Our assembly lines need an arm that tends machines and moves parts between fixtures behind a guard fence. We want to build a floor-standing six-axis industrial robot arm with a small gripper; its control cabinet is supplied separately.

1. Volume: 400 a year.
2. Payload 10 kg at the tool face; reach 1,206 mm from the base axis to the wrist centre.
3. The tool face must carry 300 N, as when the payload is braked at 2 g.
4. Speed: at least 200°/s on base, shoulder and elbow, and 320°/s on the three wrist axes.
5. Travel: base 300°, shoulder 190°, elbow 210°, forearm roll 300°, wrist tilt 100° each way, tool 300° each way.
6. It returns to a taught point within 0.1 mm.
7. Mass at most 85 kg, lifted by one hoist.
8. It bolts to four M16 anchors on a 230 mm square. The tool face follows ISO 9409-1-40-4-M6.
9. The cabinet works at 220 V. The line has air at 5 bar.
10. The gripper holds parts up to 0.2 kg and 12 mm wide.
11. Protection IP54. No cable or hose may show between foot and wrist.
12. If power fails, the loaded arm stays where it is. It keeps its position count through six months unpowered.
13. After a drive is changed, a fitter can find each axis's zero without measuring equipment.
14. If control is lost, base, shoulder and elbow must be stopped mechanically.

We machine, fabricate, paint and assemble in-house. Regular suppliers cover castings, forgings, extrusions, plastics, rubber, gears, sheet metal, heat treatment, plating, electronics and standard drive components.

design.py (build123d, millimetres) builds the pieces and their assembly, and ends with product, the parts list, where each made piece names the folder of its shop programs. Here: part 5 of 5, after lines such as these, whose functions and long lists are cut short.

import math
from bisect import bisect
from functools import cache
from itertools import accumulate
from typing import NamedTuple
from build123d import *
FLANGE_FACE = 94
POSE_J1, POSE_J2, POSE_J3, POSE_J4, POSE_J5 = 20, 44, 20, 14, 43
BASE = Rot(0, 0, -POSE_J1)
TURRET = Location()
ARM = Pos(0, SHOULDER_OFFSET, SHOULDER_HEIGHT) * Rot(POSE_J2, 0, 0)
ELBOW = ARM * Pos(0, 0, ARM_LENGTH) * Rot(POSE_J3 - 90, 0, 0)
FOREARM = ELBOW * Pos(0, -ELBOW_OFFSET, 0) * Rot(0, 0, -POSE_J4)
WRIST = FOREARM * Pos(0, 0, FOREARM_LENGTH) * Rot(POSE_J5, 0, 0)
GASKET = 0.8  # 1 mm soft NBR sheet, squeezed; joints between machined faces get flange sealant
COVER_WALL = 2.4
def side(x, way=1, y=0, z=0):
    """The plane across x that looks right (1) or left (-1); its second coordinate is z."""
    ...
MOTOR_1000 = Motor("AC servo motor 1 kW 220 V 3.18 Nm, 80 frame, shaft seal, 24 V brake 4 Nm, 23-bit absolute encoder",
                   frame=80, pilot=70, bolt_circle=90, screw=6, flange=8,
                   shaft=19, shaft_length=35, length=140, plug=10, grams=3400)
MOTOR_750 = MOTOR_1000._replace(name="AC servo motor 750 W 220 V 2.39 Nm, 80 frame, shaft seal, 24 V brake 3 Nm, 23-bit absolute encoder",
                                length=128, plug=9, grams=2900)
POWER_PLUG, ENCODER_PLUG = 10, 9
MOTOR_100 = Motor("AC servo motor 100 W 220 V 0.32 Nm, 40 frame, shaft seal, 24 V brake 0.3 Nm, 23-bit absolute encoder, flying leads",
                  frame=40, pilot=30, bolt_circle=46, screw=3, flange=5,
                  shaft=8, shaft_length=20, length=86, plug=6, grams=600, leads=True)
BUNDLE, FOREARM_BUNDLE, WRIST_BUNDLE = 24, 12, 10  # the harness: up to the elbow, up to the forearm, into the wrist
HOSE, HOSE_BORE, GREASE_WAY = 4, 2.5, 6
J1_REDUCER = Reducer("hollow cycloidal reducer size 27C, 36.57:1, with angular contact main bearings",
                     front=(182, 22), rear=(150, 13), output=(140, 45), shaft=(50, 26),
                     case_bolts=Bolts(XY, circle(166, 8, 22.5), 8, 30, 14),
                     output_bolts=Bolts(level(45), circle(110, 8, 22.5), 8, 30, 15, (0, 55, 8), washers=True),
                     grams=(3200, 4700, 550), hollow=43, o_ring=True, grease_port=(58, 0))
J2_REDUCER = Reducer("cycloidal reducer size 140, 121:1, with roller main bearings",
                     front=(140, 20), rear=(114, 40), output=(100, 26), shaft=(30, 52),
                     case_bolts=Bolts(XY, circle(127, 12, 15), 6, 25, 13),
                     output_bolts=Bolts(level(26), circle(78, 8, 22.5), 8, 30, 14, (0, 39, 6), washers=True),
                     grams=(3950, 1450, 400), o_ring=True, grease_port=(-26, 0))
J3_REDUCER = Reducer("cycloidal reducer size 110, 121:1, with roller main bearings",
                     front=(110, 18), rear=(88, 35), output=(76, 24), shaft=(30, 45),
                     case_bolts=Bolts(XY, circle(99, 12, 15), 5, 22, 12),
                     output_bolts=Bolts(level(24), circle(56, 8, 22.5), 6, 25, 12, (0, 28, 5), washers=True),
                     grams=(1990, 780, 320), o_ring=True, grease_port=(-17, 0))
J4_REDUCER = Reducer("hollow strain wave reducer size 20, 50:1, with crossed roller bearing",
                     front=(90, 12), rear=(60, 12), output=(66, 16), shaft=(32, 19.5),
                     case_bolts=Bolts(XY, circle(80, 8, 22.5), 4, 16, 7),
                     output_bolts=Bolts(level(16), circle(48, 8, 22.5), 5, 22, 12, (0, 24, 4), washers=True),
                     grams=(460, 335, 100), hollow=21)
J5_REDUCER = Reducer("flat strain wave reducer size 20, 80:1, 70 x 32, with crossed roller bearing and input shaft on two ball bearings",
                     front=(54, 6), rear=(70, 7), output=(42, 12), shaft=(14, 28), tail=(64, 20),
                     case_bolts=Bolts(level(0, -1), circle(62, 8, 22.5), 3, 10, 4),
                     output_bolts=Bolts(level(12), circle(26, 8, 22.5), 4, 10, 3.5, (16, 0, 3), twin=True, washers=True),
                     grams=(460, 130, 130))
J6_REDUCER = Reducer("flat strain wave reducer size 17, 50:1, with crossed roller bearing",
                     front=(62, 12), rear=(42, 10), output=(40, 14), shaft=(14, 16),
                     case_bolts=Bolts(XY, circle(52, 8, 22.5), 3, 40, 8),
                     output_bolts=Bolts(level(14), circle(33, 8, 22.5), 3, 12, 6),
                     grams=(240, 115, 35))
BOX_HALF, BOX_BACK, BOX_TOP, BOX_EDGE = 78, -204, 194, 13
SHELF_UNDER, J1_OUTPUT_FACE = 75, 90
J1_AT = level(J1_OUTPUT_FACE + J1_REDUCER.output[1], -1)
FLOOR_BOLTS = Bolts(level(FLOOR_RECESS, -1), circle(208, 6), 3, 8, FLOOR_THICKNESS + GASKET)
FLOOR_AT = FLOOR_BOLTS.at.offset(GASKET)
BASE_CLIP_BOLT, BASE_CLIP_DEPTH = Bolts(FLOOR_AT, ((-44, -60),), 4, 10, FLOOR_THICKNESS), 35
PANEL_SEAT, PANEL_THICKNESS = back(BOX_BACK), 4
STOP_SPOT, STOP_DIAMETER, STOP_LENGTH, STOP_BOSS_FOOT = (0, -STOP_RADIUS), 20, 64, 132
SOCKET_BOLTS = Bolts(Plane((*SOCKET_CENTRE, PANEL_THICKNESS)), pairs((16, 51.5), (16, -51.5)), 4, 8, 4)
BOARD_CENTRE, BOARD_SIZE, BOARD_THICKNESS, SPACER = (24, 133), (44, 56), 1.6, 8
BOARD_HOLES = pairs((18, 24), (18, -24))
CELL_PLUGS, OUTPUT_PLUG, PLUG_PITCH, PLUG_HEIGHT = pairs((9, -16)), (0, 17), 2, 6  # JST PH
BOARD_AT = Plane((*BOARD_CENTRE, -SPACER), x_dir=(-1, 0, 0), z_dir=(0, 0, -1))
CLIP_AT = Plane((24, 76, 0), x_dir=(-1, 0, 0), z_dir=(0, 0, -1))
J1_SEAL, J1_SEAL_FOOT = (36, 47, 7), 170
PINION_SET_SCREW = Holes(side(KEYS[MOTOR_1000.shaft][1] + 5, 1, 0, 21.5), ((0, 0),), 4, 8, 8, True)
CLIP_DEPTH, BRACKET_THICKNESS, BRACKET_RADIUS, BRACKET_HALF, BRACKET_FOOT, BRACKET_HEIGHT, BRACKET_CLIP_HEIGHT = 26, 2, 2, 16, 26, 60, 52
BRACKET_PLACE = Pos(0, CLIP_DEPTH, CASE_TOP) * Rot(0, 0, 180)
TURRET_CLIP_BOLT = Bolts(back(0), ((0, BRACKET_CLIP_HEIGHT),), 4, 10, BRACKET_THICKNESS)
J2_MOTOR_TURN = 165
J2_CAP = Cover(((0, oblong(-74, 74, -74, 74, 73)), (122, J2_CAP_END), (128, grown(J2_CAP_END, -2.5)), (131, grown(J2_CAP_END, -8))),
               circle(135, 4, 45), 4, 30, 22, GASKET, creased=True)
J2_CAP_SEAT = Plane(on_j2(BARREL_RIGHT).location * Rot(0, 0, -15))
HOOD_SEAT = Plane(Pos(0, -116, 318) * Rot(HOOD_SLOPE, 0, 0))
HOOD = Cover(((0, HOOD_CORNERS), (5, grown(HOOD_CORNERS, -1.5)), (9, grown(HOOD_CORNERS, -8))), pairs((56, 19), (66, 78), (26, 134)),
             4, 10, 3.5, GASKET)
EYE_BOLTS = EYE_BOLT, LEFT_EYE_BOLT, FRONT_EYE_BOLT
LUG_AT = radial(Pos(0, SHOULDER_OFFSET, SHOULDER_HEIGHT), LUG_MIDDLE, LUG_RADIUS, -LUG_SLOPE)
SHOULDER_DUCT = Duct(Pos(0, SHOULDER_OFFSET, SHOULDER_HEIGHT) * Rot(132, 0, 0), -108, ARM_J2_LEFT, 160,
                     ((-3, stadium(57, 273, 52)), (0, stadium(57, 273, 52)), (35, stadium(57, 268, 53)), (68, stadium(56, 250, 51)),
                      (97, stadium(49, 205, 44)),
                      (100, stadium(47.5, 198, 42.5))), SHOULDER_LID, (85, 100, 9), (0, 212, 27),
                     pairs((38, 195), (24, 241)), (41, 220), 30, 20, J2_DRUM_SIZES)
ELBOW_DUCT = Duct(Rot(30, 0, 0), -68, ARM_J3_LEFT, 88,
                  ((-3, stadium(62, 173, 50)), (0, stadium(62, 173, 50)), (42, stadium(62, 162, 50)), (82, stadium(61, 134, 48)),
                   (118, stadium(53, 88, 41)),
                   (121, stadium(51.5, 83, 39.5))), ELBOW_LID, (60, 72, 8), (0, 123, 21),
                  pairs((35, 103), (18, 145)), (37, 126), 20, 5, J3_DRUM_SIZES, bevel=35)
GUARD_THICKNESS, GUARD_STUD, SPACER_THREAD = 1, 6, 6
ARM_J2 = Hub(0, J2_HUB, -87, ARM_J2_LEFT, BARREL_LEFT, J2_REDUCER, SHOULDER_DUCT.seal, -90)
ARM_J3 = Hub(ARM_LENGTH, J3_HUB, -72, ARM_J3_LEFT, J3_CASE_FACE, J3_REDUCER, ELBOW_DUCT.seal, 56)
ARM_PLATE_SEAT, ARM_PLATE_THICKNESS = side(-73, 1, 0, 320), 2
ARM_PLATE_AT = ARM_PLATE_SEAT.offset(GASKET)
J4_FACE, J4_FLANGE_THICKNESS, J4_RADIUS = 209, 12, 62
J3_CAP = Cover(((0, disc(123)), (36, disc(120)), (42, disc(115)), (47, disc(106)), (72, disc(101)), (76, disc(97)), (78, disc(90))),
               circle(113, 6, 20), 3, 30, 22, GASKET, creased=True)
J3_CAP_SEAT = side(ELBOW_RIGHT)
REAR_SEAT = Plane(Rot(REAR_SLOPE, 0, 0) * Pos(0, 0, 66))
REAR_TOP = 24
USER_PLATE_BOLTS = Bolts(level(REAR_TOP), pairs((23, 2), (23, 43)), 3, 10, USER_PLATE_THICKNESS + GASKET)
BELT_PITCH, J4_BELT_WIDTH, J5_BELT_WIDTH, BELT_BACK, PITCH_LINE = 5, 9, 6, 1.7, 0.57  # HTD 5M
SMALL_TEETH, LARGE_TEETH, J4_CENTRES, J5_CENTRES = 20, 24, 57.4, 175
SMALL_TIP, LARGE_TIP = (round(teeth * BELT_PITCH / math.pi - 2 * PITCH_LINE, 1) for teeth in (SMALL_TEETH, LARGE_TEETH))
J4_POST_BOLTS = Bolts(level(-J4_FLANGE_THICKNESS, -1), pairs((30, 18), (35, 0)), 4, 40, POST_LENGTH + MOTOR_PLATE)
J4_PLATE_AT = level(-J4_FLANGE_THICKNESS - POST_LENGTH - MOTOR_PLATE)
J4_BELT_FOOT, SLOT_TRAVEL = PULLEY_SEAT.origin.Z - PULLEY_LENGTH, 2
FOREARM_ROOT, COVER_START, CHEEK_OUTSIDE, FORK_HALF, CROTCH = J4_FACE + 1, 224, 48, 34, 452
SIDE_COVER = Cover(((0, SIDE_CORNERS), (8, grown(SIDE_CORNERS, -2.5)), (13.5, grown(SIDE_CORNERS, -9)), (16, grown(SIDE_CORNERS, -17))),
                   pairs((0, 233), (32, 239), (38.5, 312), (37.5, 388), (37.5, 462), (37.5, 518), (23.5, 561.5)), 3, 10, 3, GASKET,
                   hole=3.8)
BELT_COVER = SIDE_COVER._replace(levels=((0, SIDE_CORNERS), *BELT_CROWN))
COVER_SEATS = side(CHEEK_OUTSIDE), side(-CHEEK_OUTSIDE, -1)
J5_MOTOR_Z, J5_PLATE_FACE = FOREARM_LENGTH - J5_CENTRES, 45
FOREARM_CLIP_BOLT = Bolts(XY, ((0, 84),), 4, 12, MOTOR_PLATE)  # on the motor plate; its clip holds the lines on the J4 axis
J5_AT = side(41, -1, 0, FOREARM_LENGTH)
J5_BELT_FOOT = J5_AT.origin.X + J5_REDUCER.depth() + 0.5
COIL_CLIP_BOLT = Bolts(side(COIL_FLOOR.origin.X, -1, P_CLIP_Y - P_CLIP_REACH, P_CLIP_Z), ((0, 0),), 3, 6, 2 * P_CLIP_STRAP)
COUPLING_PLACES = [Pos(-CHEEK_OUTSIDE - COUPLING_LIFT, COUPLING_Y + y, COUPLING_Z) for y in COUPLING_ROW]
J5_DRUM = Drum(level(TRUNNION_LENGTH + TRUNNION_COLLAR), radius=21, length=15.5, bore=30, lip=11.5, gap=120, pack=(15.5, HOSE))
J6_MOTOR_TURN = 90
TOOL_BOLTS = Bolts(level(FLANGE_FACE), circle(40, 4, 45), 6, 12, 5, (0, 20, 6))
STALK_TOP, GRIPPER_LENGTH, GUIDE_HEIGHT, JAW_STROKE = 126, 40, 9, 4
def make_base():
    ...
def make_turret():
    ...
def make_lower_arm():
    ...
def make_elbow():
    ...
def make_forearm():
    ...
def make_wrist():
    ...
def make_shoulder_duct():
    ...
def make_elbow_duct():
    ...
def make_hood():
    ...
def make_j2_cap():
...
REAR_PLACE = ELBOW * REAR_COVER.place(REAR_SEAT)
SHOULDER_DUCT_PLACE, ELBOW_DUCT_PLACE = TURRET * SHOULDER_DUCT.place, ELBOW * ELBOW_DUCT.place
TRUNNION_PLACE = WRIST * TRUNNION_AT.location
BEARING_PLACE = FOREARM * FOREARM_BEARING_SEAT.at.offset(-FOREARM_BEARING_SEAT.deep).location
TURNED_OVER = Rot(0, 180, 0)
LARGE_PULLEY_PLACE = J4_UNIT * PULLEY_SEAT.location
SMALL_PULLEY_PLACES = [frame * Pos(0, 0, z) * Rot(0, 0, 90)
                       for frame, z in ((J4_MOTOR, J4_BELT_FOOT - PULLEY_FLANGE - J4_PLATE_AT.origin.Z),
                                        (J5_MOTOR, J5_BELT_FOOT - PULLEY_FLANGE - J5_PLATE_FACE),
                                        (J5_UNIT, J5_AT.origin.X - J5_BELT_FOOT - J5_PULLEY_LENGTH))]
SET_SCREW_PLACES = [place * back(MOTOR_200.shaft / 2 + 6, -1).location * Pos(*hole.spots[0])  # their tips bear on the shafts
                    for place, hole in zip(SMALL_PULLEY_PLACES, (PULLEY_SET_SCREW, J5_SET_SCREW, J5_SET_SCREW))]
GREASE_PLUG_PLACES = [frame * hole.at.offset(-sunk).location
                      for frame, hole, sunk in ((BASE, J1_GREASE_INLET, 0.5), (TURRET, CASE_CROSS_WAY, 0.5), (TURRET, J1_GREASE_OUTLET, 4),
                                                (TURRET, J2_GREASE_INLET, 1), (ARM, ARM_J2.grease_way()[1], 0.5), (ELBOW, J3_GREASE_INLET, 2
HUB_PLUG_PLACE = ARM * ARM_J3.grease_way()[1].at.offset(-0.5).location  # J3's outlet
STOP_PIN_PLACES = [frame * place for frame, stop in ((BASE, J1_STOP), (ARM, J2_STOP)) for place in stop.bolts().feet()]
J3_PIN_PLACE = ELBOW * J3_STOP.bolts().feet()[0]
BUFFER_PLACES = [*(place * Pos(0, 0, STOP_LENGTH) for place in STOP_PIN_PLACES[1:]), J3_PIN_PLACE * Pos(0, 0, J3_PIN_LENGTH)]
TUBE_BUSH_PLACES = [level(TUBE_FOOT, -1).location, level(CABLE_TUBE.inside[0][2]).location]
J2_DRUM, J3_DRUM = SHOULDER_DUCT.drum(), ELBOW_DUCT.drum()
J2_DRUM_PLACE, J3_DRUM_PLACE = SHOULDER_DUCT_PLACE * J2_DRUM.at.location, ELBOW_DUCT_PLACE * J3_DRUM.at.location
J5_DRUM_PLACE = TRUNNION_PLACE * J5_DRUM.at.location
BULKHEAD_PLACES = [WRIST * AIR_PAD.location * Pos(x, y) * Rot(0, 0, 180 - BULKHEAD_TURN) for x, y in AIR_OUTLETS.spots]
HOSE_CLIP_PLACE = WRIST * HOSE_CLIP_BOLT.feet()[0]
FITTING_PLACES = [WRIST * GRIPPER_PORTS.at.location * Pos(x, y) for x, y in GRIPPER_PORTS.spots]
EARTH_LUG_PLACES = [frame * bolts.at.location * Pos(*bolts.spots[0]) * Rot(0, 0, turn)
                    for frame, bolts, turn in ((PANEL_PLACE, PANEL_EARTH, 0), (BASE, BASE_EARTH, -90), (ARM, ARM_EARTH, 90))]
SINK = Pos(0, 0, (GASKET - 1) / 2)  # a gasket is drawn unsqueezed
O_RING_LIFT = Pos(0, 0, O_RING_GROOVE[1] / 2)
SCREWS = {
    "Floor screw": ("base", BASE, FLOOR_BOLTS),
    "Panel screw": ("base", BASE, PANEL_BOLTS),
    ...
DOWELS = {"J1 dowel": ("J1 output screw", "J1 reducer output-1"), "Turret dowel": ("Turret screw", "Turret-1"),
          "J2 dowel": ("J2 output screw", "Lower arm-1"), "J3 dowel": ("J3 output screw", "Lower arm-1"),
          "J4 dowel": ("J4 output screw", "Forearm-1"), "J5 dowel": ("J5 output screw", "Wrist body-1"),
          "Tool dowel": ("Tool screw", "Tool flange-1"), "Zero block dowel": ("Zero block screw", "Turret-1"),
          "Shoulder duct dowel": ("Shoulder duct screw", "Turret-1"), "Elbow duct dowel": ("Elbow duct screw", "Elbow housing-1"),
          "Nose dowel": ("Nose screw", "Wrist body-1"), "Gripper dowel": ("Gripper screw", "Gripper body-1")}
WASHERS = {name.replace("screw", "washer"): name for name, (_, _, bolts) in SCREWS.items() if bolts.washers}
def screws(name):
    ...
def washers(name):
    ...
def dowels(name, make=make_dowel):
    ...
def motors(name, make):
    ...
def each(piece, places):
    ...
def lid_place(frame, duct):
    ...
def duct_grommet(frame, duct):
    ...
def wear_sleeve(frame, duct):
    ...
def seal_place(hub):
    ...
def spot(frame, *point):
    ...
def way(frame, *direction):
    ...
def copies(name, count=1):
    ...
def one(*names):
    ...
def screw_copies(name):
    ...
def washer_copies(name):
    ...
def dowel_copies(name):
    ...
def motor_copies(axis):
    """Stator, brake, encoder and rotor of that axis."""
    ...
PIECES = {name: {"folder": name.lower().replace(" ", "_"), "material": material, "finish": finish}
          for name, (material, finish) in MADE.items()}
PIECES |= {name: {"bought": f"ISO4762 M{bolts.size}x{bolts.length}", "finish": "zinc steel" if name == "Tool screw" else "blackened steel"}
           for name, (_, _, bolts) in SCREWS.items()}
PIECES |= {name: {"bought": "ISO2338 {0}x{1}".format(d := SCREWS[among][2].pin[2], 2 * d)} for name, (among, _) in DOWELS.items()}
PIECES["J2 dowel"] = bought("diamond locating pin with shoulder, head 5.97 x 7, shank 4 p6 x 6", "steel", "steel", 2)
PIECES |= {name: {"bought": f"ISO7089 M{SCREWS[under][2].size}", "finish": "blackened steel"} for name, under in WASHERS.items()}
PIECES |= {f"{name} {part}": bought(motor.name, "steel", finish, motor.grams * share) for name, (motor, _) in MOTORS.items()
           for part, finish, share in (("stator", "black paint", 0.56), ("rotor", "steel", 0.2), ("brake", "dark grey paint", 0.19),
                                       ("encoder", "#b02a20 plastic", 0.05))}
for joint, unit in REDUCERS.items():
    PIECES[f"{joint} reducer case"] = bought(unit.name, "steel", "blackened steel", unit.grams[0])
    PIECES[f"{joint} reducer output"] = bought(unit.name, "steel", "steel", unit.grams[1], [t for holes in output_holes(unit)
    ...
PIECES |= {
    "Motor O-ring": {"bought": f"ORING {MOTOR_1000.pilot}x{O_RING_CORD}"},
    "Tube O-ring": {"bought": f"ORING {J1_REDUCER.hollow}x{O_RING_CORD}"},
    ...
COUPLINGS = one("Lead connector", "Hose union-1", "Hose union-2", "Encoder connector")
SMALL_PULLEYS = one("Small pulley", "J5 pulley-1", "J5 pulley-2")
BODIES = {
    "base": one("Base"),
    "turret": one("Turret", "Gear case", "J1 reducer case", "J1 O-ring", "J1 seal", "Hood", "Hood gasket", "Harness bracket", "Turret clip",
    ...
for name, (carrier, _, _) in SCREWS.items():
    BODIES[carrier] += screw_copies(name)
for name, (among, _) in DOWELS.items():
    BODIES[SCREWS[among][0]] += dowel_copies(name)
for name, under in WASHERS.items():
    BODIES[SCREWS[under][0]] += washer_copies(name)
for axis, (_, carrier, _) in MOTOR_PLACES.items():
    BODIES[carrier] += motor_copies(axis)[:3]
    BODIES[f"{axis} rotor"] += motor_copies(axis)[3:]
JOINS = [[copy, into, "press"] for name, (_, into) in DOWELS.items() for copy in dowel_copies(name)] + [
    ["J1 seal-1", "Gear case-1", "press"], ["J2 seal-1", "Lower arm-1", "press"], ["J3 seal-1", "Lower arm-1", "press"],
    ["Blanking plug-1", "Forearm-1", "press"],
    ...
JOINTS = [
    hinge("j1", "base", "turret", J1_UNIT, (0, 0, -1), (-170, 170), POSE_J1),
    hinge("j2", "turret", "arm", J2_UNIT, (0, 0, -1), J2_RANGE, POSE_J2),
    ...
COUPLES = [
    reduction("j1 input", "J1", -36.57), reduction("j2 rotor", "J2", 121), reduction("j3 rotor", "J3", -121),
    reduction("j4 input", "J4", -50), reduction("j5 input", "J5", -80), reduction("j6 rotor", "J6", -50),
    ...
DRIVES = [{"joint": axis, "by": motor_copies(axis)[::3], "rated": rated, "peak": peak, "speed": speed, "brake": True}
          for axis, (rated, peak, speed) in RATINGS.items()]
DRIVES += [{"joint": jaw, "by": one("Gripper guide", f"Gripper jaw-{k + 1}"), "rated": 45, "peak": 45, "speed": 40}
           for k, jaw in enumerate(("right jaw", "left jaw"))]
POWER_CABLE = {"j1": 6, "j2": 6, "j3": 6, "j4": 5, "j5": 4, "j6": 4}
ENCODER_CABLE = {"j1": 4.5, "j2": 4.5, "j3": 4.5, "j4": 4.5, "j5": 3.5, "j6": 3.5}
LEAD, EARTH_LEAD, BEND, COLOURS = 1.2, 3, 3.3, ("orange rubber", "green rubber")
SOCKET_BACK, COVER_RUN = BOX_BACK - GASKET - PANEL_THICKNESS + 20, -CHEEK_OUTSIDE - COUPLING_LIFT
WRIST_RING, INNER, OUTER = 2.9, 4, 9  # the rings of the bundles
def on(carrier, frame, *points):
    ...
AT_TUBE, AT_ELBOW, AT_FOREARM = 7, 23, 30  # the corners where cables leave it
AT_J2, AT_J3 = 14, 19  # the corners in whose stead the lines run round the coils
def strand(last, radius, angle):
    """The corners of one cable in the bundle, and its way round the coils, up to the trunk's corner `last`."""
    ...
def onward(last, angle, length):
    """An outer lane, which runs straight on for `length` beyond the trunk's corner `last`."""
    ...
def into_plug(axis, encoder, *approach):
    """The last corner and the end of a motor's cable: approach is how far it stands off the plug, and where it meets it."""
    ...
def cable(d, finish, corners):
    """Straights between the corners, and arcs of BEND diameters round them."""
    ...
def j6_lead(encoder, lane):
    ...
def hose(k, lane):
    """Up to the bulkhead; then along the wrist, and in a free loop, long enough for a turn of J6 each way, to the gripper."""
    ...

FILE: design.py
# axis: its power cable and its encoder cable, each by its lane in the bundle and its way on from there
BRANCHES = {
    "j1": (onward(AT_TUBE, 72, 222) + into_plug("j1", False, (54, 0, 0), (7, 0, 0)),
           onward(AT_TUBE, 108, 254) + into_plug("j1", True, (60, 0, 0), (7, 0, 0))),
    "j2": (onward(AT_TUBE, 144, 230) + on("turret", TURRET, (14, 100, 340)) + into_plug("j2", False, (0, 0, 66), (0, 0, 8)),
           onward(AT_TUBE, 180, 214) + on("turret", TURRET, (0, 78, 330)) + into_plug("j2", True, (-23, 10, 95), (-23, 9, 0), (-7, 0, 0))),
    "j3": (onward(AT_ELBOW, 252, 82) + on("elbow", ELBOW, (-24, -62, 66), (18, -52, 58)) + into_plug("j3", False, (0, 1, 58), (0, 0, 8)),
           onward(AT_ELBOW, 216, 76) + on("elbow", ELBOW, (-30, -74, 60), (30, -60, 50))
           + into_plug("j3", True, (23, 10, 70), (23, 9, 0), (7, 0, 0))),
    "j4": (onward(AT_ELBOW, 324, 70) + into_plug("j4", False, (30, 0, 0), (7, 0, 0)),
           onward(AT_ELBOW, 288, 76) + into_plug("j4", True, (38, 2, 0), (7, 0, 0))),
    "j5": (strand(AT_FOREARM, INNER, 180) + into_plug("j5", False, (0, 18, 0), (0, 8, 0)),
           strand(AT_FOREARM, INNER, 0) + into_plug("j5", True, (0, 34, 0), (0, 8, 0))),
}
HOSES = hose(0, (120, 0)), hose(1, (240, 3))
# The base's earth lead has a service loop, with more slack than the bundle: it is still loose when the panel is out as far as it goes.
EARTH_WAYS = (on("base", PANEL_PLACE * CLIP_AT.location, (38, -30, 2), (52, -30, 2), (52, -30, 31), (54, -6, 31), (54, -6, 17)),
              on("base", BASE, (-25, SOCKET_BACK, 79), (-25, -168, 79), (-58, -168, 79), (-58, -168, 28), (-58, -105, 28),
                 (0, -105, 28), (0, -85, 73), (0, -63, 73)),
              strand(AT_J2, OUTER, 0)  # the lower arm's: it turns back beyond J2's coil, and passes under the guard to its lug
              + on("arm", ARM, (-129, 30, 160), (-126, 8, 166), (-98, 0, 160), (-111, 0, 76), (-111, 0, 50), (-108, 0, 36), (-108, 0, 28)))
BOARD_PLACE, PLUG_TOP, POLES = PANEL_PLACE * BOARD_AT.location, BOARD_THICKNESS + PLUG_HEIGHT, ((-PLUG_PITCH / 2, "red rubber"),
        (PLUG_PITCH / 2, "black rubber"))

# Supply, from the cabinet through the harness socket. The cabinet holds the fuses, the drives and the gripper's valve;
# its two-channel stop circuit takes the drives' torque off and lets all brakes fall in.
#   motors: one servo drive each, 220 V three-phase; J1 and J2 5.6 A (16 A peak), J3 4.2 A (12 A), J4 and J5 1.6 A (4.8 A),
#     J6 0.9 A (2.7 A); their 18 phases take the socket's 16 A contacts
#   brakes: 24 V from each drive's brake output; 0.45 A on J1 to J3, 0.3 A on J4 to J6
#   orange cable to each brake section's plug: U, V, W and earth (1 mm2 on J1 to J3, 0.5 on J4, 0.34 on J5 and J6) and the brake pair
#   green cable to each encoder's plug: 5 V 0.12 A from its drive, a serial pair, and the 3.6 V battery pair (95 uA)
#   the J6 motor has both as flying leads, which end in a power connector and an encoder connector under the forearm's left cover
#   battery: two cells, each through a diode and both through 47 ohms on the battery board, to the socket, where the six pairs join
#   earth: from the socket's frame to a screw each on panel, base and lower arm; the other links have it through their motors' flanges
#   air: 5 bar from a 5/2 valve, through two polyurethane hoses, one to open the gripper and one to close it; each has a union under that
#     cover and a bulkhead on the wrist, so that its outer loop is changed alone
CABLES = [cable(d, finish, corners) for axis, pair in BRANCHES.items() for d, finish, corners in zip((POWER_CABLE[axis], ENCODER_CABLE[axis]),
        COLOURS, pair)]
CABLES += j6_lead(False, (60, 1)) + j6_lead(True, (300, 2))
CABLES += [cable(LEAD, finish, on("base", BOARD_PLACE * Pos(x + pole, y), (0, -16, 5), (0, -10, 5), (0, -10, 17),
                                  (0, 0, 17), (0, 0, PLUG_TOP)))
           for x, y in CELL_PLUGS for pole, finish in POLES]
CABLES += [cable(LEAD, finish, on("base", BOARD_PLACE * Pos(pole, 0), (*OUTPUT_PLUG, PLUG_TOP), (*OUTPUT_PLUG, 24), (0, -9 - pole, 24),
                                  (40, -9 - pole, 24), (40, -9 - pole, 9))) for pole, finish in POLES]
CABLES += [cable(EARTH_LEAD, "#9bb52a rubber", corners) for corners in EARTH_WAYS]
CABLES += [length for lengths in HOSES for length in lengths]


def put(names, frame=TURRET, direction=(0, 0, 1), travel=60):
    return {"put": names, "from": way(frame, *direction), "travel": travel}


def drive_in(name):
    _, frame, bolts = SCREWS[name]
    return put(screw_copies(name), frame * bolts.at.location, travel=bolts.length + 3)


def washers_on(name):
    _, frame, bolts = SCREWS[WASHERS[name]]
    return put(washer_copies(name), frame * bolts.at.location, travel=10), drive_in(WASHERS[name])


def pin_in(name, way=1):
    _, frame, bolts = SCREWS[DOWELS[name][0]]
    return put(dowel_copies(name), frame * bolts.at.location, (0, 0, way), 2 * bolts.pin[2])


def group(name, *steps):
    return {"group": name, "steps": [step if isinstance(step, dict) else {"put": step} for step in steps]}


def reducer_copies(joint):
    return one(*(f"{joint} reducer {part}" for part in ("case", "output", "input")))


def grease_plugs(*numbers):
    return [put([f"Grease plug-{k}"], GREASE_PLUG_PLACES[k - 1], travel=15) for k in numbers]


def earth_lug(k, screw):
    return put([f"Earth lug-{k}"], EARTH_LUG_PLACES[k - 1], travel=10), drive_in(screw)


def coil_guard(joint):
    return (put(one(f"{joint} guard spacer"), TURRET, LEFT, 10), put(one(f"{joint} coil guard"), TURRET, LEFT),
            drive_in(f"{joint} guard screw"))


def duct_on(name, joint, drum_place, aside):
    """The drum and its tie pass the seal `aside` of the axis; the duct is centred before its sleeve enters."""
    return (group(f"{name} duct", one(f"{name} duct"), put(one(f"{name} grommet", f"{joint} wear sleeve"), TURRET, RIGHT),
                  {"put": one(f"{joint} coil tie"), "in_place": "tied"}),
            {"put": [f"@{name} duct"], "path": [way(drum_place, *move) for move in ((0, 0, -10), (-aside, 0, 0), (0, 0, -50))]},
            drive_in(f"{name} duct screw"))


def with_pulley(k):
    place = SMALL_PULLEY_PLACES[k - 1]
    return put([SMALL_PULLEYS[k - 1]], place, (0, 0, -1 if k == 3 else 1), 20), put([f"Small pulley set screw-{k}"], place, (0, 1, 0), 12)


UP, DOWN, RIGHT, LEFT = (0, 0, 1), (0, 0, -1), (1, 0, 0), (-1, 0, 0)
# The harness is drawn in while the ducts are still loose. Its ribbons are coiled into the hubs and tied to the drums at their marks;
# then the ducts go home, and its split grommets and clips are closed round it.
# The J6 motor's leads are fed out through the trunnion before the motor slides home;
ORDER = [
    {"put": ["Base-1"]},
    put(one("Stop pin")), drive_in("Stop screw"), put(one("Stop sleeve"), travel=30), *grease_plugs(1),
    group("J1 reducer", reducer_copies("J1"), put(one("Centre gear")), drive_in("Centre gear screw"), put(one("J1 O-ring")),
          pin_in("J1 dowel")),
    group("J1 motor", motor_copies("j1"), put(["Motor O-ring-1"], TURRET, DOWN), put(one("Pinion"), TURRET, DOWN),
          put(one("Pinion set screw"), TURRET, RIGHT, 10)),
    group("harness bracket", one("Harness bracket"), put(one("Turret clip"), TURRET, (0, -1, 0), 20), drive_in("Turret clip screw")),
    group("J1 drive", one("Gear case"), put(one("J1 seal"), TURRET, DOWN), put(["@J1 reducer"], TURRET, DOWN), drive_in("J1 case screw"),
          put(one("Tube O-ring"), TURRET, DOWN), put(one("Cable tube"), TURRET, DOWN, 120),
          drive_in("Tube screw"), *(put([f"Tube bush-{k + 1}"], place, travel=25) for k, place in enumerate(TUBE_BUSH_PLACES)),
          put(["@J1 motor"]), drive_in("J1 motor screw"), *grease_plugs(2), put(["@harness bracket"]), drive_in("Bracket screw")),
    group("turret", one("Turret"), pin_in("Turret dowel"), put(["@J1 drive"], TURRET, DOWN, 170), drive_in("Turret screw"),
          put(one("V-ring"), TURRET, DOWN, 130), put(copies("Eye bolt", 3), travel=20), pin_in("Shoulder duct dowel"),
          pin_in("Zero block dowel"), put(one("Zero block"), LUG_AT.location), drive_in("Zero block screw")),
    put(["@turret"], travel=150), *washers_on("J1 output washer"), *earth_lug(2, "Base earth screw"),
    group("J2 reducer", reducer_copies("J2"), put(one("J2 O-ring"), TURRET, RIGHT)),
    put(["@J2 reducer"], TURRET, LEFT, 80), drive_in("J2 case screw"),
    group("J2 motor", motor_copies("j2"), put(["Motor O-ring-2"], TURRET, LEFT)),
    put(["@J2 motor"], TURRET, RIGHT, 120), drive_in("J2 motor screw"), *grease_plugs(3, 4),
    group("lower arm", one("Lower arm"), pin_in("J2 dowel", -1), pin_in("J3 dowel", -1),
          put(["Stop pin-2", "Stop pin-3"], TURRET, RIGHT), drive_in("J2 buffer screw"),
          put(copies("Buffer", 2), TURRET, RIGHT, 20), *grease_plugs(5), put(one("Hub plug"), HUB_PLUG_PLACE, travel=15)),
    put(["@lower arm"], TURRET, LEFT), *washers_on("J2 output washer"), *earth_lug(3, "Arm earth screw"),
    *coil_guard("J2"), put(one("J2 seal"), TURRET, LEFT, 20),
    group("J3 reducer", reducer_copies("J3"), put(one("J3 O-ring"), TURRET, RIGHT)),
    group("J3 motor", motor_copies("j3"), put(["Motor O-ring-3"], TURRET, LEFT)),
    group("J4 motor", motor_copies("j4"), put(one("J4 motor plate"), ELBOW, UP, 40), drive_in("J4 motor screw"), *with_pulley(1)),
    group("J4 drive", one("J4 flange"), put(reducer_copies("J4"), ELBOW), drive_in("J4 case screw"),
          put(one("Large pulley"), ELBOW, DOWN, 30),
          drive_in("Pulley screw"), put(one("J4 belt"), ELBOW, DOWN, 30),
          put(copies("Post", 4), ELBOW, DOWN),
          put(["@J4 motor"], ELBOW, DOWN), drive_in("Post screw"), put(one("J4 sleeve"), ELBOW, UP, 80)),
    group("elbow", one("Elbow housing"), put(["@J3 reducer"], TURRET, LEFT, 80), drive_in("J3 case screw"),
          put(["@J3 motor"], TURRET, RIGHT, 140), drive_in("J3 motor screw"),
          *grease_plugs(6), put(one("J3 stop pin"), TURRET, LEFT, 40), drive_in("J3 buffer screw"), put(["Buffer-3"], TURRET, LEFT, 20),
          pin_in("Elbow duct dowel"), put(["@J4 drive"], ELBOW, UP, 160), drive_in("J4 flange screw")),
    put(["@elbow"], TURRET, RIGHT), *washers_on("J3 output washer"), *coil_guard("J3"), put(one("J3 seal"), TURRET, LEFT, 20),
    group("forearm", one("Forearm"), pin_in("J4 dowel", -1)),
    put(["@forearm"], FOREARM), *washers_on("J4 output washer"), put(one("Blanking plug"), FOREARM, UP, 140),
    group("wrist body", one("Wrist body"), pin_in("J5 dowel", -1), pin_in("Nose dowel")),
    put(["@wrist body"], FOREARM, UP, 120), put(reducer_copies("J5"), FOREARM, RIGHT), drive_in("J5 case screw"),
    *washers_on("J5 output washer"),
    put(one("J5 bearing outer", "J5 bearing inner"), FOREARM, LEFT, 20), put(one("Trunnion"), FOREARM, LEFT, 40),
    drive_in("Trunnion screw"),
    *(put([f"Bulkhead elbow-{k + 1}"], place, travel=20) for k, place in enumerate(BULKHEAD_PLACES)),
    put(one("Hose clip"), HOSE_CLIP_PLACE, travel=15), drive_in("Hose clip screw"),
    group("J5 motor", motor_copies("j5"), put(one("J5 motor plate"), FOREARM, RIGHT, 30), drive_in("J5 motor screw"), *with_pulley(2),
          put(one("Forearm clip"), FOREARM, LEFT, 20), drive_in("Forearm clip screw")),
    put(["@J5 motor"], FOREARM, RIGHT, 120), drive_in("J5 plate screw"), *with_pulley(3),
    {"put": ["J5 belt-1"], "in_place": "wound"},  # a closed belt: it slips on with the motor slid up in its slots
    group("J6 drive", one("Nose"), put(motor_copies("j6"), WRIST, DOWN), drive_in("J6 motor screw")),
    put(["@J6 drive"], WRIST, UP, 110), put(reducer_copies("J6"), WRIST), drive_in("Nose screw"),
    group("tool flange", one("Tool flange"), pin_in("Tool dowel")),
    put(["@tool flange"], WRIST), drive_in("J6 output screw"),
    put(one("Coupling holder"), FOREARM, LEFT, 20), drive_in("Holder screw"),
    {"put": one("J5 coil tie"), "in_place": "tied"}, put(one("Coil clip"), FOREARM, LEFT, 20), drive_in("Coil clip screw"),
    put(COUPLINGS, FOREARM, LEFT, 20),
    *duct_on("Shoulder", "J2", J2_DRUM_PLACE, 2), *duct_on("Elbow", "J3", J3_DRUM_PLACE, 5.5),
    group("panel", one("Connector panel"), put(one("Harness socket"), PANEL_PLACE), drive_in("Socket screw"),
          *earth_lug(1, "Panel earth screw"),
          put(copies("Board spacer", 4), PANEL_PLACE, DOWN), put(one("Battery board"), PANEL_PLACE, DOWN), drive_in("Board screw"),
          put(one("Cell clip"), PANEL_PLACE, DOWN),
          drive_in("Clip screw"), put(copies("Cell", 2), PANEL_PLACE, DOWN)),
    put(one("Panel gasket"), PANEL_PLACE), put(["@panel"], PANEL_PLACE), drive_in("Panel screw"),
    group("floor plate", one("Floor plate"), put(one("Base clip"), travel=20), drive_in("Base clip screw")),
    put(one("Floor gasket"), BASE, DOWN), put(["@floor plate"], BASE, DOWN, 70), drive_in("Floor screw"),
    put(one("Hood gasket"), HOOD_SEAT.location), put(one("Hood"), HOOD_SEAT.location), drive_in("Hood screw"),
    put(one("J2 gasket"), TURRET, RIGHT, 100), put(one("J2 cap"), TURRET, RIGHT, 100), drive_in("J2 cap screw"),
    put(one("J3 gasket"), TURRET, RIGHT, 70), put(one("J3 cap"), TURRET, RIGHT, 70), drive_in("J3 cap screw"),
    put(one("Shoulder gasket"), TURRET, LEFT), put(one("Shoulder lid"), TURRET, LEFT), drive_in("Shoulder lid screw"),
    put(one("Elbow gasket"), TURRET, LEFT), put(one("Elbow lid"), TURRET, LEFT), drive_in("Elbow lid screw"),
    group("arm plate", one("Arm plate"), put(one("Arm clip"), TURRET, LEFT, 20), drive_in("Arm clip screw")),
    put(one("Arm gasket"), TURRET, RIGHT, 30), put(["@arm plate"], TURRET, RIGHT, 50), drive_in("Arm plate screw"),
    group("rear cover", one("Rear cover"), put(one("User gasket"), REAR_PLACE), put(one("User plate"), REAR_PLACE),
          drive_in("User plate screw"), put(copies("User plate nut", 4), REAR_PLACE, DOWN, 40)),
    put(one("Rear gasket"), REAR_PLACE), put(["@rear cover"], REAR_PLACE), drive_in("Rear cover screw"),
    put(["Side gasket-1"], FOREARM, RIGHT), put(one("Belt cover"), FOREARM, RIGHT), drive_in("Right cover screw"),
    put(["Side gasket-2"], FOREARM, LEFT, 30), put(one("Side cover"), FOREARM, LEFT, 30), drive_in("Left cover screw"),
    group("gripper", one("Gripper body", "Gripper guide") + copies("Gripper jaw", 2), pin_in("Gripper dowel"),
          put(one("Gripper stalk"), WRIST, DOWN), drive_in("Gripper screw"),
          put(["Finger-1"], WRIST, RIGHT, 20), drive_in("Right finger screw"), put(["Finger-2"], WRIST, LEFT, 20),
          drive_in("Left finger screw"),
          put(copies("Air fitting", 2), WRIST, (0, 1, 0), 15)),
    put(["@gripper"], WRIST),
    *({"put": screw_copies("Tool screw")[k:k + 2], "path": [way(WRIST, 0, 0, TOOL_BOLTS.length + 1), way(WRIST, 0, aside, 0)]}
      for k, aside in ((0, 40), (2, -40))),
]

SHOW = [
    {"move": {"j1": -70, "j2": -60, "j3": -15, "j4": -POSE_J4, "j5": -110, "right jaw": JAW_OPENING, "left jaw": JAW_OPENING},
     "seconds": 1.4},
    {"move": {"j2": -95, "j3": -30, "j5": -70}, "seconds": 0.7},
    {"move": {"right jaw": -JAW_STROKE + 1, "left jaw": -JAW_STROKE + 1}, "seconds": 0.3},
    {"move": {"j2": -55, "j3": -5, "j5": -90}, "seconds": 0.6},
    {"move": {"j1": 105, "j2": -75, "j3": -10, "j4": 76, "j5": -100, "j6": 90}, "seconds": 1.4},
    {"move": {"right jaw": JAW_OPENING, "left jaw": JAW_OPENING}, "seconds": 0.3},
    {"move": {"j1": 0, "j2": 0, "j3": 0, "j4": 0, "j5": 0, "j6": 0, "right jaw": 0, "left jaw": 0}, "seconds": 1.4},
]


if __name__ == "__main__":
    assembly = Compound(children=[
        BASE * make_base(),  # Base-1
        BASE * FLOOR_BOLTS.at.location * SINK * make_floor_gasket(),  # Floor gasket-1
        BASE * FLOOR_AT.location * make_floor_plate(),  # Floor plate-1
        BASE * FLOOR_AT.location * Pos(*BASE_CLIP_BOLT.spots[0]) * make_harness_clip(BUNDLE, BASE_CLIP_DEPTH),  # Base clip-1
        BASE * PANEL_SEAT.location * SINK * make_panel_gasket(),  # Panel gasket-1
        PANEL_PLACE * make_connector_panel(),  # Connector panel-1
        PANEL_PLACE * SOCKET_BOLTS.at.location * make_socket(),  # Harness socket-1
        *each(make_spacer(SPACER, PANEL_THICKNESS),
              [PANEL_PLACE * BOARD_AT.location * Pos(x, y, -SPACER) for x, y in BOARD_HOLES]),  # Board spacer
        PANEL_PLACE * BOARD_AT.location * make_battery_board(),  # Battery board-1
        PANEL_PLACE * CLIP_AT.location * make_cell_clip(),  # Cell clip-1
        *each(make_cell(), [PANEL_PLACE * CLIP_AT.location * place for place in CELL_PLACES]),  # Cell
        *each(make_earth_lug(), EARTH_LUG_PLACES),  # Earth lug
        *each(make_stop_pin(), STOP_PIN_PLACES),  # Stop pin
        BASE * Pos(*STOP_SPOT, BOX_TOP) * make_stop_sleeve(),  # Stop sleeve-1
        BASE * make_cable_tube(),  # Cable tube-1
        *each(make_tube_bush(), TUBE_BUSH_PLACES),  # Tube bush
        Pos(0, 0, J1_OUTPUT_FACE) * O_RING_LIFT * make_o_ring(J1_REDUCER.hollow),  # Tube O-ring-1
        BASE * J1_AT.location * make_reducer_output(J1_REDUCER),  # J1 reducer output-1
        J1_UNIT * make_reducer_case(J1_REDUCER),  # J1 reducer case-1
        J1_UNIT * Rot(0, 0, GEAR_TURN) * make_reducer_input(J1_REDUCER),  # J1 reducer input-1
        J1_UNIT * O_RING_LIFT * make_o_ring(J1_REDUCER.rear[0]),  # J1 O-ring-1
        CENTRE_GEAR_PLACE * make_centre_gear(),  # Centre gear-1
        PINION_PLACE * make_pinion(),  # Pinion-1
        PINION_PLACE * PINION_SET_SCREW.at.location * make_set_screw(4, 5),  # Pinion set screw-1
        TURRET * make_gear_case(),  # Gear case-1
        Pos(0, 0, J1_SEAL_FOOT + J1_SEAL[2]) * TURNED_OVER * make_lip_seal(*J1_SEAL),  # J1 seal-1
        BRACKET_PLACE * make_harness_bracket(),  # Harness bracket-1
        BRACKET_PLACE * TURRET_CLIP_BOLT.feet()[0] * make_harness_clip(BUNDLE, CLIP_DEPTH),  # Turret clip-1
        TURRET * make_turret(),  # Turret-1
        TURRET * make_v_ring(),  # V-ring-1
        *motors("Main motor", make_stator),  # Main motor stator
        *motors("Main motor", make_rotor),  # Main motor rotor
        *motors("Main motor", make_brake),  # Main motor brake
        *motors("Main motor", make_encoder),  # Main motor encoder
        *each(make_o_ring(MOTOR_1000.pilot), [place * TURNED_OVER * O_RING_LIFT for place in (J1_MOTOR, J2_MOTOR, J3_MOTOR)]),  # Motor O-ring
        HOOD_SEAT.location * SINK * make_hood_gasket(),  # Hood gasket-1
        HOOD.place(HOOD_SEAT) * make_hood(),  # Hood-1
        *each(make_eye_bolt(), [eye.places()[0] for eye in EYE_BOLTS]),  # Eye bolt
        LUG_AT.location * make_zero_block(),  # Zero block-1
        J2_UNIT * make_reducer_case(J2_REDUCER),  # J2 reducer case-1
        ARM * ARM_J2.unit() * make_reducer_output(J2_REDUCER),  # J2 reducer output-1
        J2_UNIT * Rot(0, 0, J2_MOTOR_TURN) * make_reducer_input(J2_REDUCER, MOTOR_1000),  # J2 reducer input-1
        J2_UNIT * O_RING_LIFT * make_o_ring(J2_REDUCER.rear[0]),  # J2 O-ring-1
        J2_CAP_SEAT.location * SINK * make_j2_gasket(),  # J2 gasket-1
        J2_CAP.place(J2_CAP_SEAT) * make_j2_cap(),  # J2 cap-1
        SHOULDER_DUCT_PLACE * make_shoulder_duct(),  # Shoulder duct-1
        SHOULDER_DUCT_PLACE * SHOULDER_DUCT.lid_seat().location * SINK * make_shoulder_gasket(),  # Shoulder gasket-1
        lid_place(SHOULDER_DUCT_PLACE, SHOULDER_DUCT) * make_shoulder_lid(),  # Shoulder lid-1
        duct_grommet(SHOULDER_DUCT_PLACE, SHOULDER_DUCT),  # Shoulder grommet-1
        wear_sleeve(SHOULDER_DUCT_PLACE, SHOULDER_DUCT),  # J2 wear sleeve-1
        J2_DRUM_PLACE * make_cable_tie(J2_DRUM),  # J2 coil tie-1
        ARM * make_lower_arm(),  # Lower arm-1
        ARM * ARM_J2.floor().at.location * make_spacer(ARM_J2.guard_height(), GUARD_STUD),  # J2 guard spacer-1
        ARM * ARM_J2.guard_bolt().at.location * make_j2_coil_guard(),  # J2 coil guard-1

        ARM * ARM_J3.floor().at.location * make_spacer(ARM_J3.guard_height(), GUARD_STUD),  # J3 guard spacer-1
        ARM * ARM_J3.guard_bolt().at.location * make_j3_coil_guard(),  # J3 coil guard-1
        HUB_PLUG_PLACE * make_set_screw(8, 8),  # Hub plug-1
        ARM * ARM_PLATE_SEAT.location * SINK * make_arm_gasket(),  # Arm gasket-1
        ARM * ARM_PLATE_AT.location * make_arm_plate(),  # Arm plate-1
        ARM * ARM_PLATE_AT.location * make_harness_clip(BUNDLE, CLIP_DEPTH),  # Arm clip-1
        seal_place(ARM_J2) * make_lip_seal(*ARM_J2.seal),  # J2 seal-1
        seal_place(ARM_J3) * make_lip_seal(*ARM_J3.seal),  # J3 seal-1
        ARM * ARM_J3.unit() * make_reducer_output(J3_REDUCER),  # J3 reducer output-1
        J3_UNIT * make_reducer_case(J3_REDUCER),  # J3 reducer case-1
        J3_UNIT * make_reducer_input(J3_REDUCER, MOTOR_750),  # J3 reducer input-1
        J3_UNIT * O_RING_LIFT * make_o_ring(J3_REDUCER.rear[0]),  # J3 O-ring-1
        ELBOW * make_elbow(),  # Elbow housing-1
        *motors("J3 motor", make_stator),  # J3 motor stator
        *motors("J3 motor", make_rotor),  # J3 motor rotor
        *motors("J3 motor", make_brake),  # J3 motor brake
        *motors("J3 motor", make_encoder),  # J3 motor encoder
        ELBOW * J3_CAP_SEAT.location * SINK * make_j3_gasket(),  # J3 gasket-1
        ELBOW * J3_CAP.place(J3_CAP_SEAT) * make_j3_cap(),  # J3 cap-1
        ELBOW_DUCT_PLACE * make_elbow_duct(),  # Elbow duct-1
        ELBOW_DUCT_PLACE * ELBOW_DUCT.lid_seat().location * SINK * make_elbow_gasket(),  # Elbow gasket-1
        lid_place(ELBOW_DUCT_PLACE, ELBOW_DUCT) * make_elbow_lid(),  # Elbow lid-1
        duct_grommet(ELBOW_DUCT_PLACE, ELBOW_DUCT),  # Elbow grommet-1
        wear_sleeve(ELBOW_DUCT_PLACE, ELBOW_DUCT),  # J3 wear sleeve-1
        J3_DRUM_PLACE * make_cable_tie(J3_DRUM),  # J3 coil tie-1
        J3_PIN_PLACE * make_j3_stop_pin(),  # J3 stop pin-1
        *each(make_buffer(), BUFFER_PLACES),  # Buffer
        *each(make_set_screw(8, 8), GREASE_PLUG_PLACES),  # Grease plug
        ELBOW * REAR_SEAT.location * SINK * make_rear_gasket(),  # Rear gasket-1
        REAR_PLACE * make_rear_cover(),  # Rear cover-1
        REAR_PLACE * USER_PLATE_BOLTS.at.location * SINK * make_user_gasket(),  # User gasket-1
        REAR_PLACE * USER_PLATE_BOLTS.at.offset(GASKET).location * make_user_plate(),  # User plate-1
        *each(make_nut(), [REAR_PLACE * Pos(x, y, REAR_TOP - COVER_WALL) * TURNED_OVER for x, y in USER_PLATE_BOLTS.spots]),  # User plate nut
        J4_UNIT * make_j4_flange(),  # J4 flange-1
        J4_UNIT * make_reducer_case(J4_REDUCER),  # J4 reducer case-1
        J4_UNIT * make_reducer_input(J4_REDUCER),  # J4 reducer input-1
        FOREARM * Pos(0, 0, J4_FACE) * make_reducer_output(J4_REDUCER),  # J4 reducer output-1
        FOREARM * Pos(0, 0, J4_FACE) * make_j4_sleeve(),  # J4 sleeve-1
        *each(make_post(), [J4_UNIT * J4_POST_BOLTS.at.location * Pos(x, y) for x, y in J4_POST_BOLTS.spots]),  # Post
        J4_UNIT * J4_PLATE_AT.location * make_j4_motor_plate(),  # J4 motor plate-1
        *motors("J4 motor", make_stator),  # J4 motor stator
        *motors("J4 motor", make_rotor),  # J4 motor rotor
        *motors("J4 motor", make_brake),  # J4 motor brake
        *motors("J4 motor", make_encoder),  # J4 motor encoder
        LARGE_PULLEY_PLACE * make_large_pulley(),  # Large pulley-1
        SMALL_PULLEY_PLACES[0] * make_small_pulley(),  # Small pulley-1
        *each(make_j5_pulley(), SMALL_PULLEY_PLACES[1:]),  # J5 pulley
        *each(make_set_screw(4, 6), SET_SCREW_PLACES),  # Small pulley set screw
        J4_UNIT * Pos(0, 0, J4_BELT_FOOT + 0.5) * make_belt(LARGE_TIP, J4_CENTRES, J4_BELT_WIDTH),  # J4 belt-1
        FOREARM * make_forearm(),  # Forearm-1
        FOREARM * Pos(0, 0, CROTCH) * make_blanking_plug(),  # Blanking plug-1
        J5_MOTOR * FOREARM_CLIP_BOLT.feet()[0] * make_harness_clip(FOREARM_BUNDLE, J5_PLATE_FACE),  # Forearm clip-1
        FOREARM * make_coupling_holder(),  # Coupling holder-1
        FOREARM * COUPLING_PLACES[0] * make_lead_connector(POWER_PLUG),  # Lead connector-1
        *each(make_hose_union(), [FOREARM * place for place in COUPLING_PLACES[1:3]]),  # Hose union
        FOREARM * COUPLING_PLACES[3] * make_lead_connector(ENCODER_PLUG),  # Encoder connector-1
        J5_MOTOR * make_j5_motor_plate(),  # J5 motor plate-1
        *motors("J5 motor", make_stator),  # J5 motor stator
        *motors("J5 motor", make_rotor),  # J5 motor rotor
        *motors("J5 motor", make_brake),  # J5 motor brake
        *motors("J5 motor", make_encoder),  # J5 motor encoder
        FOREARM * side(J5_BELT_FOOT + 0.5, 1, 0, J5_MOTOR_Z).location * make_belt(SMALL_TIP, J5_CENTRES, J5_BELT_WIDTH),  # J5 belt-1
        J5_UNIT * make_reducer_case(J5_REDUCER),  # J5 reducer case-1
        J5_UNIT * make_reducer_input(J5_REDUCER),  # J5 reducer input-1
        WRIST * side(J5_AT.origin.X, -1).location * make_reducer_output(J5_REDUCER),  # J5 reducer output-1
        BEARING_PLACE * make_bearing_outer(),  # J5 bearing outer-1
        BEARING_PLACE * make_bearing_inner(),  # J5 bearing inner-1
        *each(make_side_gasket(), [FOREARM * seat.location * SINK for seat in COVER_SEATS]),  # Side gasket
        FOREARM * BELT_COVER.place(COVER_SEATS[0]) * make_belt_cover(),  # Belt cover-1
        FOREARM * SIDE_COVER.place(COVER_SEATS[1]) * make_side_cover(),  # Side cover-1
        WRIST * make_wrist(),  # Wrist body-1
        TRUNNION_PLACE * make_trunnion(),  # Trunnion-1
        J5_DRUM_PLACE * make_cable_tie(J5_DRUM),  # J5 coil tie-1
        FOREARM * COIL_CLIP_BOLT.at.location * make_p_clip(),  # Coil clip-1
        *each(make_bulkhead_elbow(), BULKHEAD_PLACES),  # Bulkhead elbow
        HOSE_CLIP_PLACE * make_hose_clip(),  # Hose clip-1
        WRIST * make_nose(),  # Nose-1
        *motors("J6 motor", make_stator),  # J6 motor stator
        *motors("J6 motor", make_rotor),  # J6 motor rotor
        *motors("J6 motor", make_brake),  # J6 motor brake
        *motors("J6 motor", make_encoder),  # J6 motor encoder
        J6_UNIT * make_reducer_case(J6_REDUCER),  # J6 reducer case-1
        J6_UNIT * Rot(0, 0, J6_MOTOR_TURN) * make_reducer_input(J6_REDUCER, MOTOR_100),  # J6 reducer input-1
        J6_UNIT * make_reducer_output(J6_REDUCER),  # J6 reducer output-1
        WRIST * make_tool_flange(),  # Tool flange-1
        WRIST * make_stalk(),  # Gripper stalk-1
        WRIST * make_gripper_body(),  # Gripper body-1
        WRIST * make_gripper_guide(),  # Gripper guide-1
        *each(make_air_fitting(), FITTING_PLACES),  # Air fitting
        *each(make_jaw(), [WRIST * place for place in JAW_PLACES]),  # Gripper jaw
        *each(make_finger(), [WRIST * place for place in JAW_PLACES]),  # Finger
        *screws("Floor screw"),  # Floor screw
        *screws("Panel screw"),  # Panel screw
        *screws("Socket screw"),  # Socket screw
        *screws("Board screw"),  # Board screw
        *screws("Clip screw"),  # Clip screw
        *screws("Panel earth screw"),  # Panel earth screw
        *screws("Base earth screw"),  # Base earth screw
        *screws("Base clip screw"),  # Base clip screw
        *screws("Stop screw"),  # Stop screw
        *screws("Tube screw"),  # Tube screw
        *screws("J1 output screw"),  # J1 output screw
        *screws("J1 case screw"),  # J1 case screw
        *screws("Centre gear screw"),  # Centre gear screw
        *screws("J1 motor screw"),  # J1 motor screw
        *screws("Bracket screw"),  # Bracket screw
        *screws("Turret clip screw"),  # Turret clip screw
        *screws("Turret screw"),  # Turret screw
        *screws("Hood screw"),  # Hood screw
        *screws("Zero block screw"),  # Zero block screw
        *screws("J2 case screw"),  # J2 case screw
        *screws("J2 motor screw"),  # J2 motor screw
        *screws("J2 cap screw"),  # J2 cap screw
        *screws("Shoulder duct screw"),  # Shoulder duct screw
        *screws("Shoulder lid screw"),  # Shoulder lid screw
        *screws("J2 output screw"),  # J2 output screw
        *screws("J3 output screw"),  # J3 output screw
        *screws("J2 buffer screw"),  # J2 buffer screw
        *screws("J3 buffer screw"),  # J3 buffer screw
        *screws("Arm plate screw"),  # Arm plate screw
        *screws("Arm clip screw"),  # Arm clip screw
        *screws("Arm earth screw"),  # Arm earth screw
        *screws("J2 guard screw"),  # J2 guard screw
        *screws("J3 guard screw"),  # J3 guard screw
        *screws("J3 case screw"),  # J3 case screw
        *screws("J3 motor screw"),  # J3 motor screw
        *screws("J3 cap screw"),  # J3 cap screw
        *screws("Elbow duct screw"),  # Elbow duct screw
        *screws("Elbow lid screw"),  # Elbow lid screw
        *screws("Rear cover screw"),  # Rear cover screw
        *screws("User plate screw"),  # User plate screw
        *screws("J4 flange screw"),  # J4 flange screw
        *screws("J4 case screw"),  # J4 case screw
        *screws("Post screw"),  # Post screw
        *screws("J4 motor screw"),  # J4 motor screw
        *screws("Pulley screw"),  # Pulley screw
        *screws("J4 output screw"),  # J4 output screw
        *screws("J5 motor screw"),  # J5 motor screw
        *screws("J5 plate screw"),  # J5 plate screw
        *screws("Forearm clip screw"),  # Forearm clip screw
        *screws("Holder screw"),  # Holder screw
        *screws("Coil clip screw"),  # Coil clip screw
        *screws("J5 case screw"),  # J5 case screw
        *screws("Right cover screw"),  # Right cover screw
        *screws("Left cover screw"),  # Left cover screw
        *screws("J5 output screw"),  # J5 output screw
        *screws("Trunnion screw"),  # Trunnion screw
        *screws("J6 motor screw"),  # J6 motor screw
        *screws("Nose screw"),  # Nose screw
        *screws("Hose clip screw"),  # Hose clip screw
        *screws("J6 output screw"),  # J6 output screw
        *screws("Tool screw"),  # Tool screw
        *screws("Gripper screw"),  # Gripper screw
        *screws("Right finger screw"),  # Right finger screw
        *screws("Left finger screw"),  # Left finger screw
        *washers("J1 output washer"),  # J1 output washer
        *washers("J2 output washer"),  # J2 output washer
        *washers("J3 output washer"),  # J3 output washer
        *washers("J4 output washer"),  # J4 output washer
        *washers("J5 output washer"),  # J5 output washer
        *dowels("J1 dowel"),  # J1 dowel
        *dowels("Turret dowel"),  # Turret dowel
        *dowels("Zero block dowel"),  # Zero block dowel
        *dowels("J2 dowel", make_diamond_pin),  # J2 dowel
        *dowels("Shoulder duct dowel"),  # Shoulder duct dowel
        *dowels("J3 dowel"),  # J3 dowel
        *dowels("Elbow duct dowel"),  # Elbow duct dowel
        *dowels("J4 dowel"),  # J4 dowel
        *dowels("J5 dowel"),  # J5 dowel
        *dowels("Nose dowel"),  # Nose dowel
        *dowels("Tool dowel"),  # Tool dowel
        *dowels("Gripper dowel"),  # Gripper dowel
    ])

    product = {
        "name": "Six-axis industrial robot arm, 10 kg, 1206 mm",
        "yearly": 400,
        "pieces": PIECES,
        "bodies": BODIES,
        "joins": JOINS,
        "joints": JOINTS,
        "couples": COUPLES,
        "drives": DRIVES,
        "tools": [{"on": "Tool flange-1", "at": spot(WRIST, 0, 0, FLANGE_FACE), "payload_kg": 10}],
        "cables": CABLES,
        "order": ORDER,
        "show": SHOW,
        "stands": False,
        "mounted": ["Base-1"],
        "spec": {"grams": 76000, "volts": 220, "ip": 54, "mates": [["Tool flange-1", "PCD 40"], ["Base-1", "holes 230"]],
                 # The payload, braked at 2 g.
                 "loads": [{"on": "Tool flange-1", "newtons": 300, "way": [0, 0, -1], "at": spot(WRIST, 0, 0, FLANGE_FACE)}],
                 "flows": [{"of": "air", "bar": 5, "in": lengths[0]["through"][0][1], "out": lengths[-1]["through"][-1][1], "bore": HOSE_BORE}
                           for lengths in HOSES]},
    }
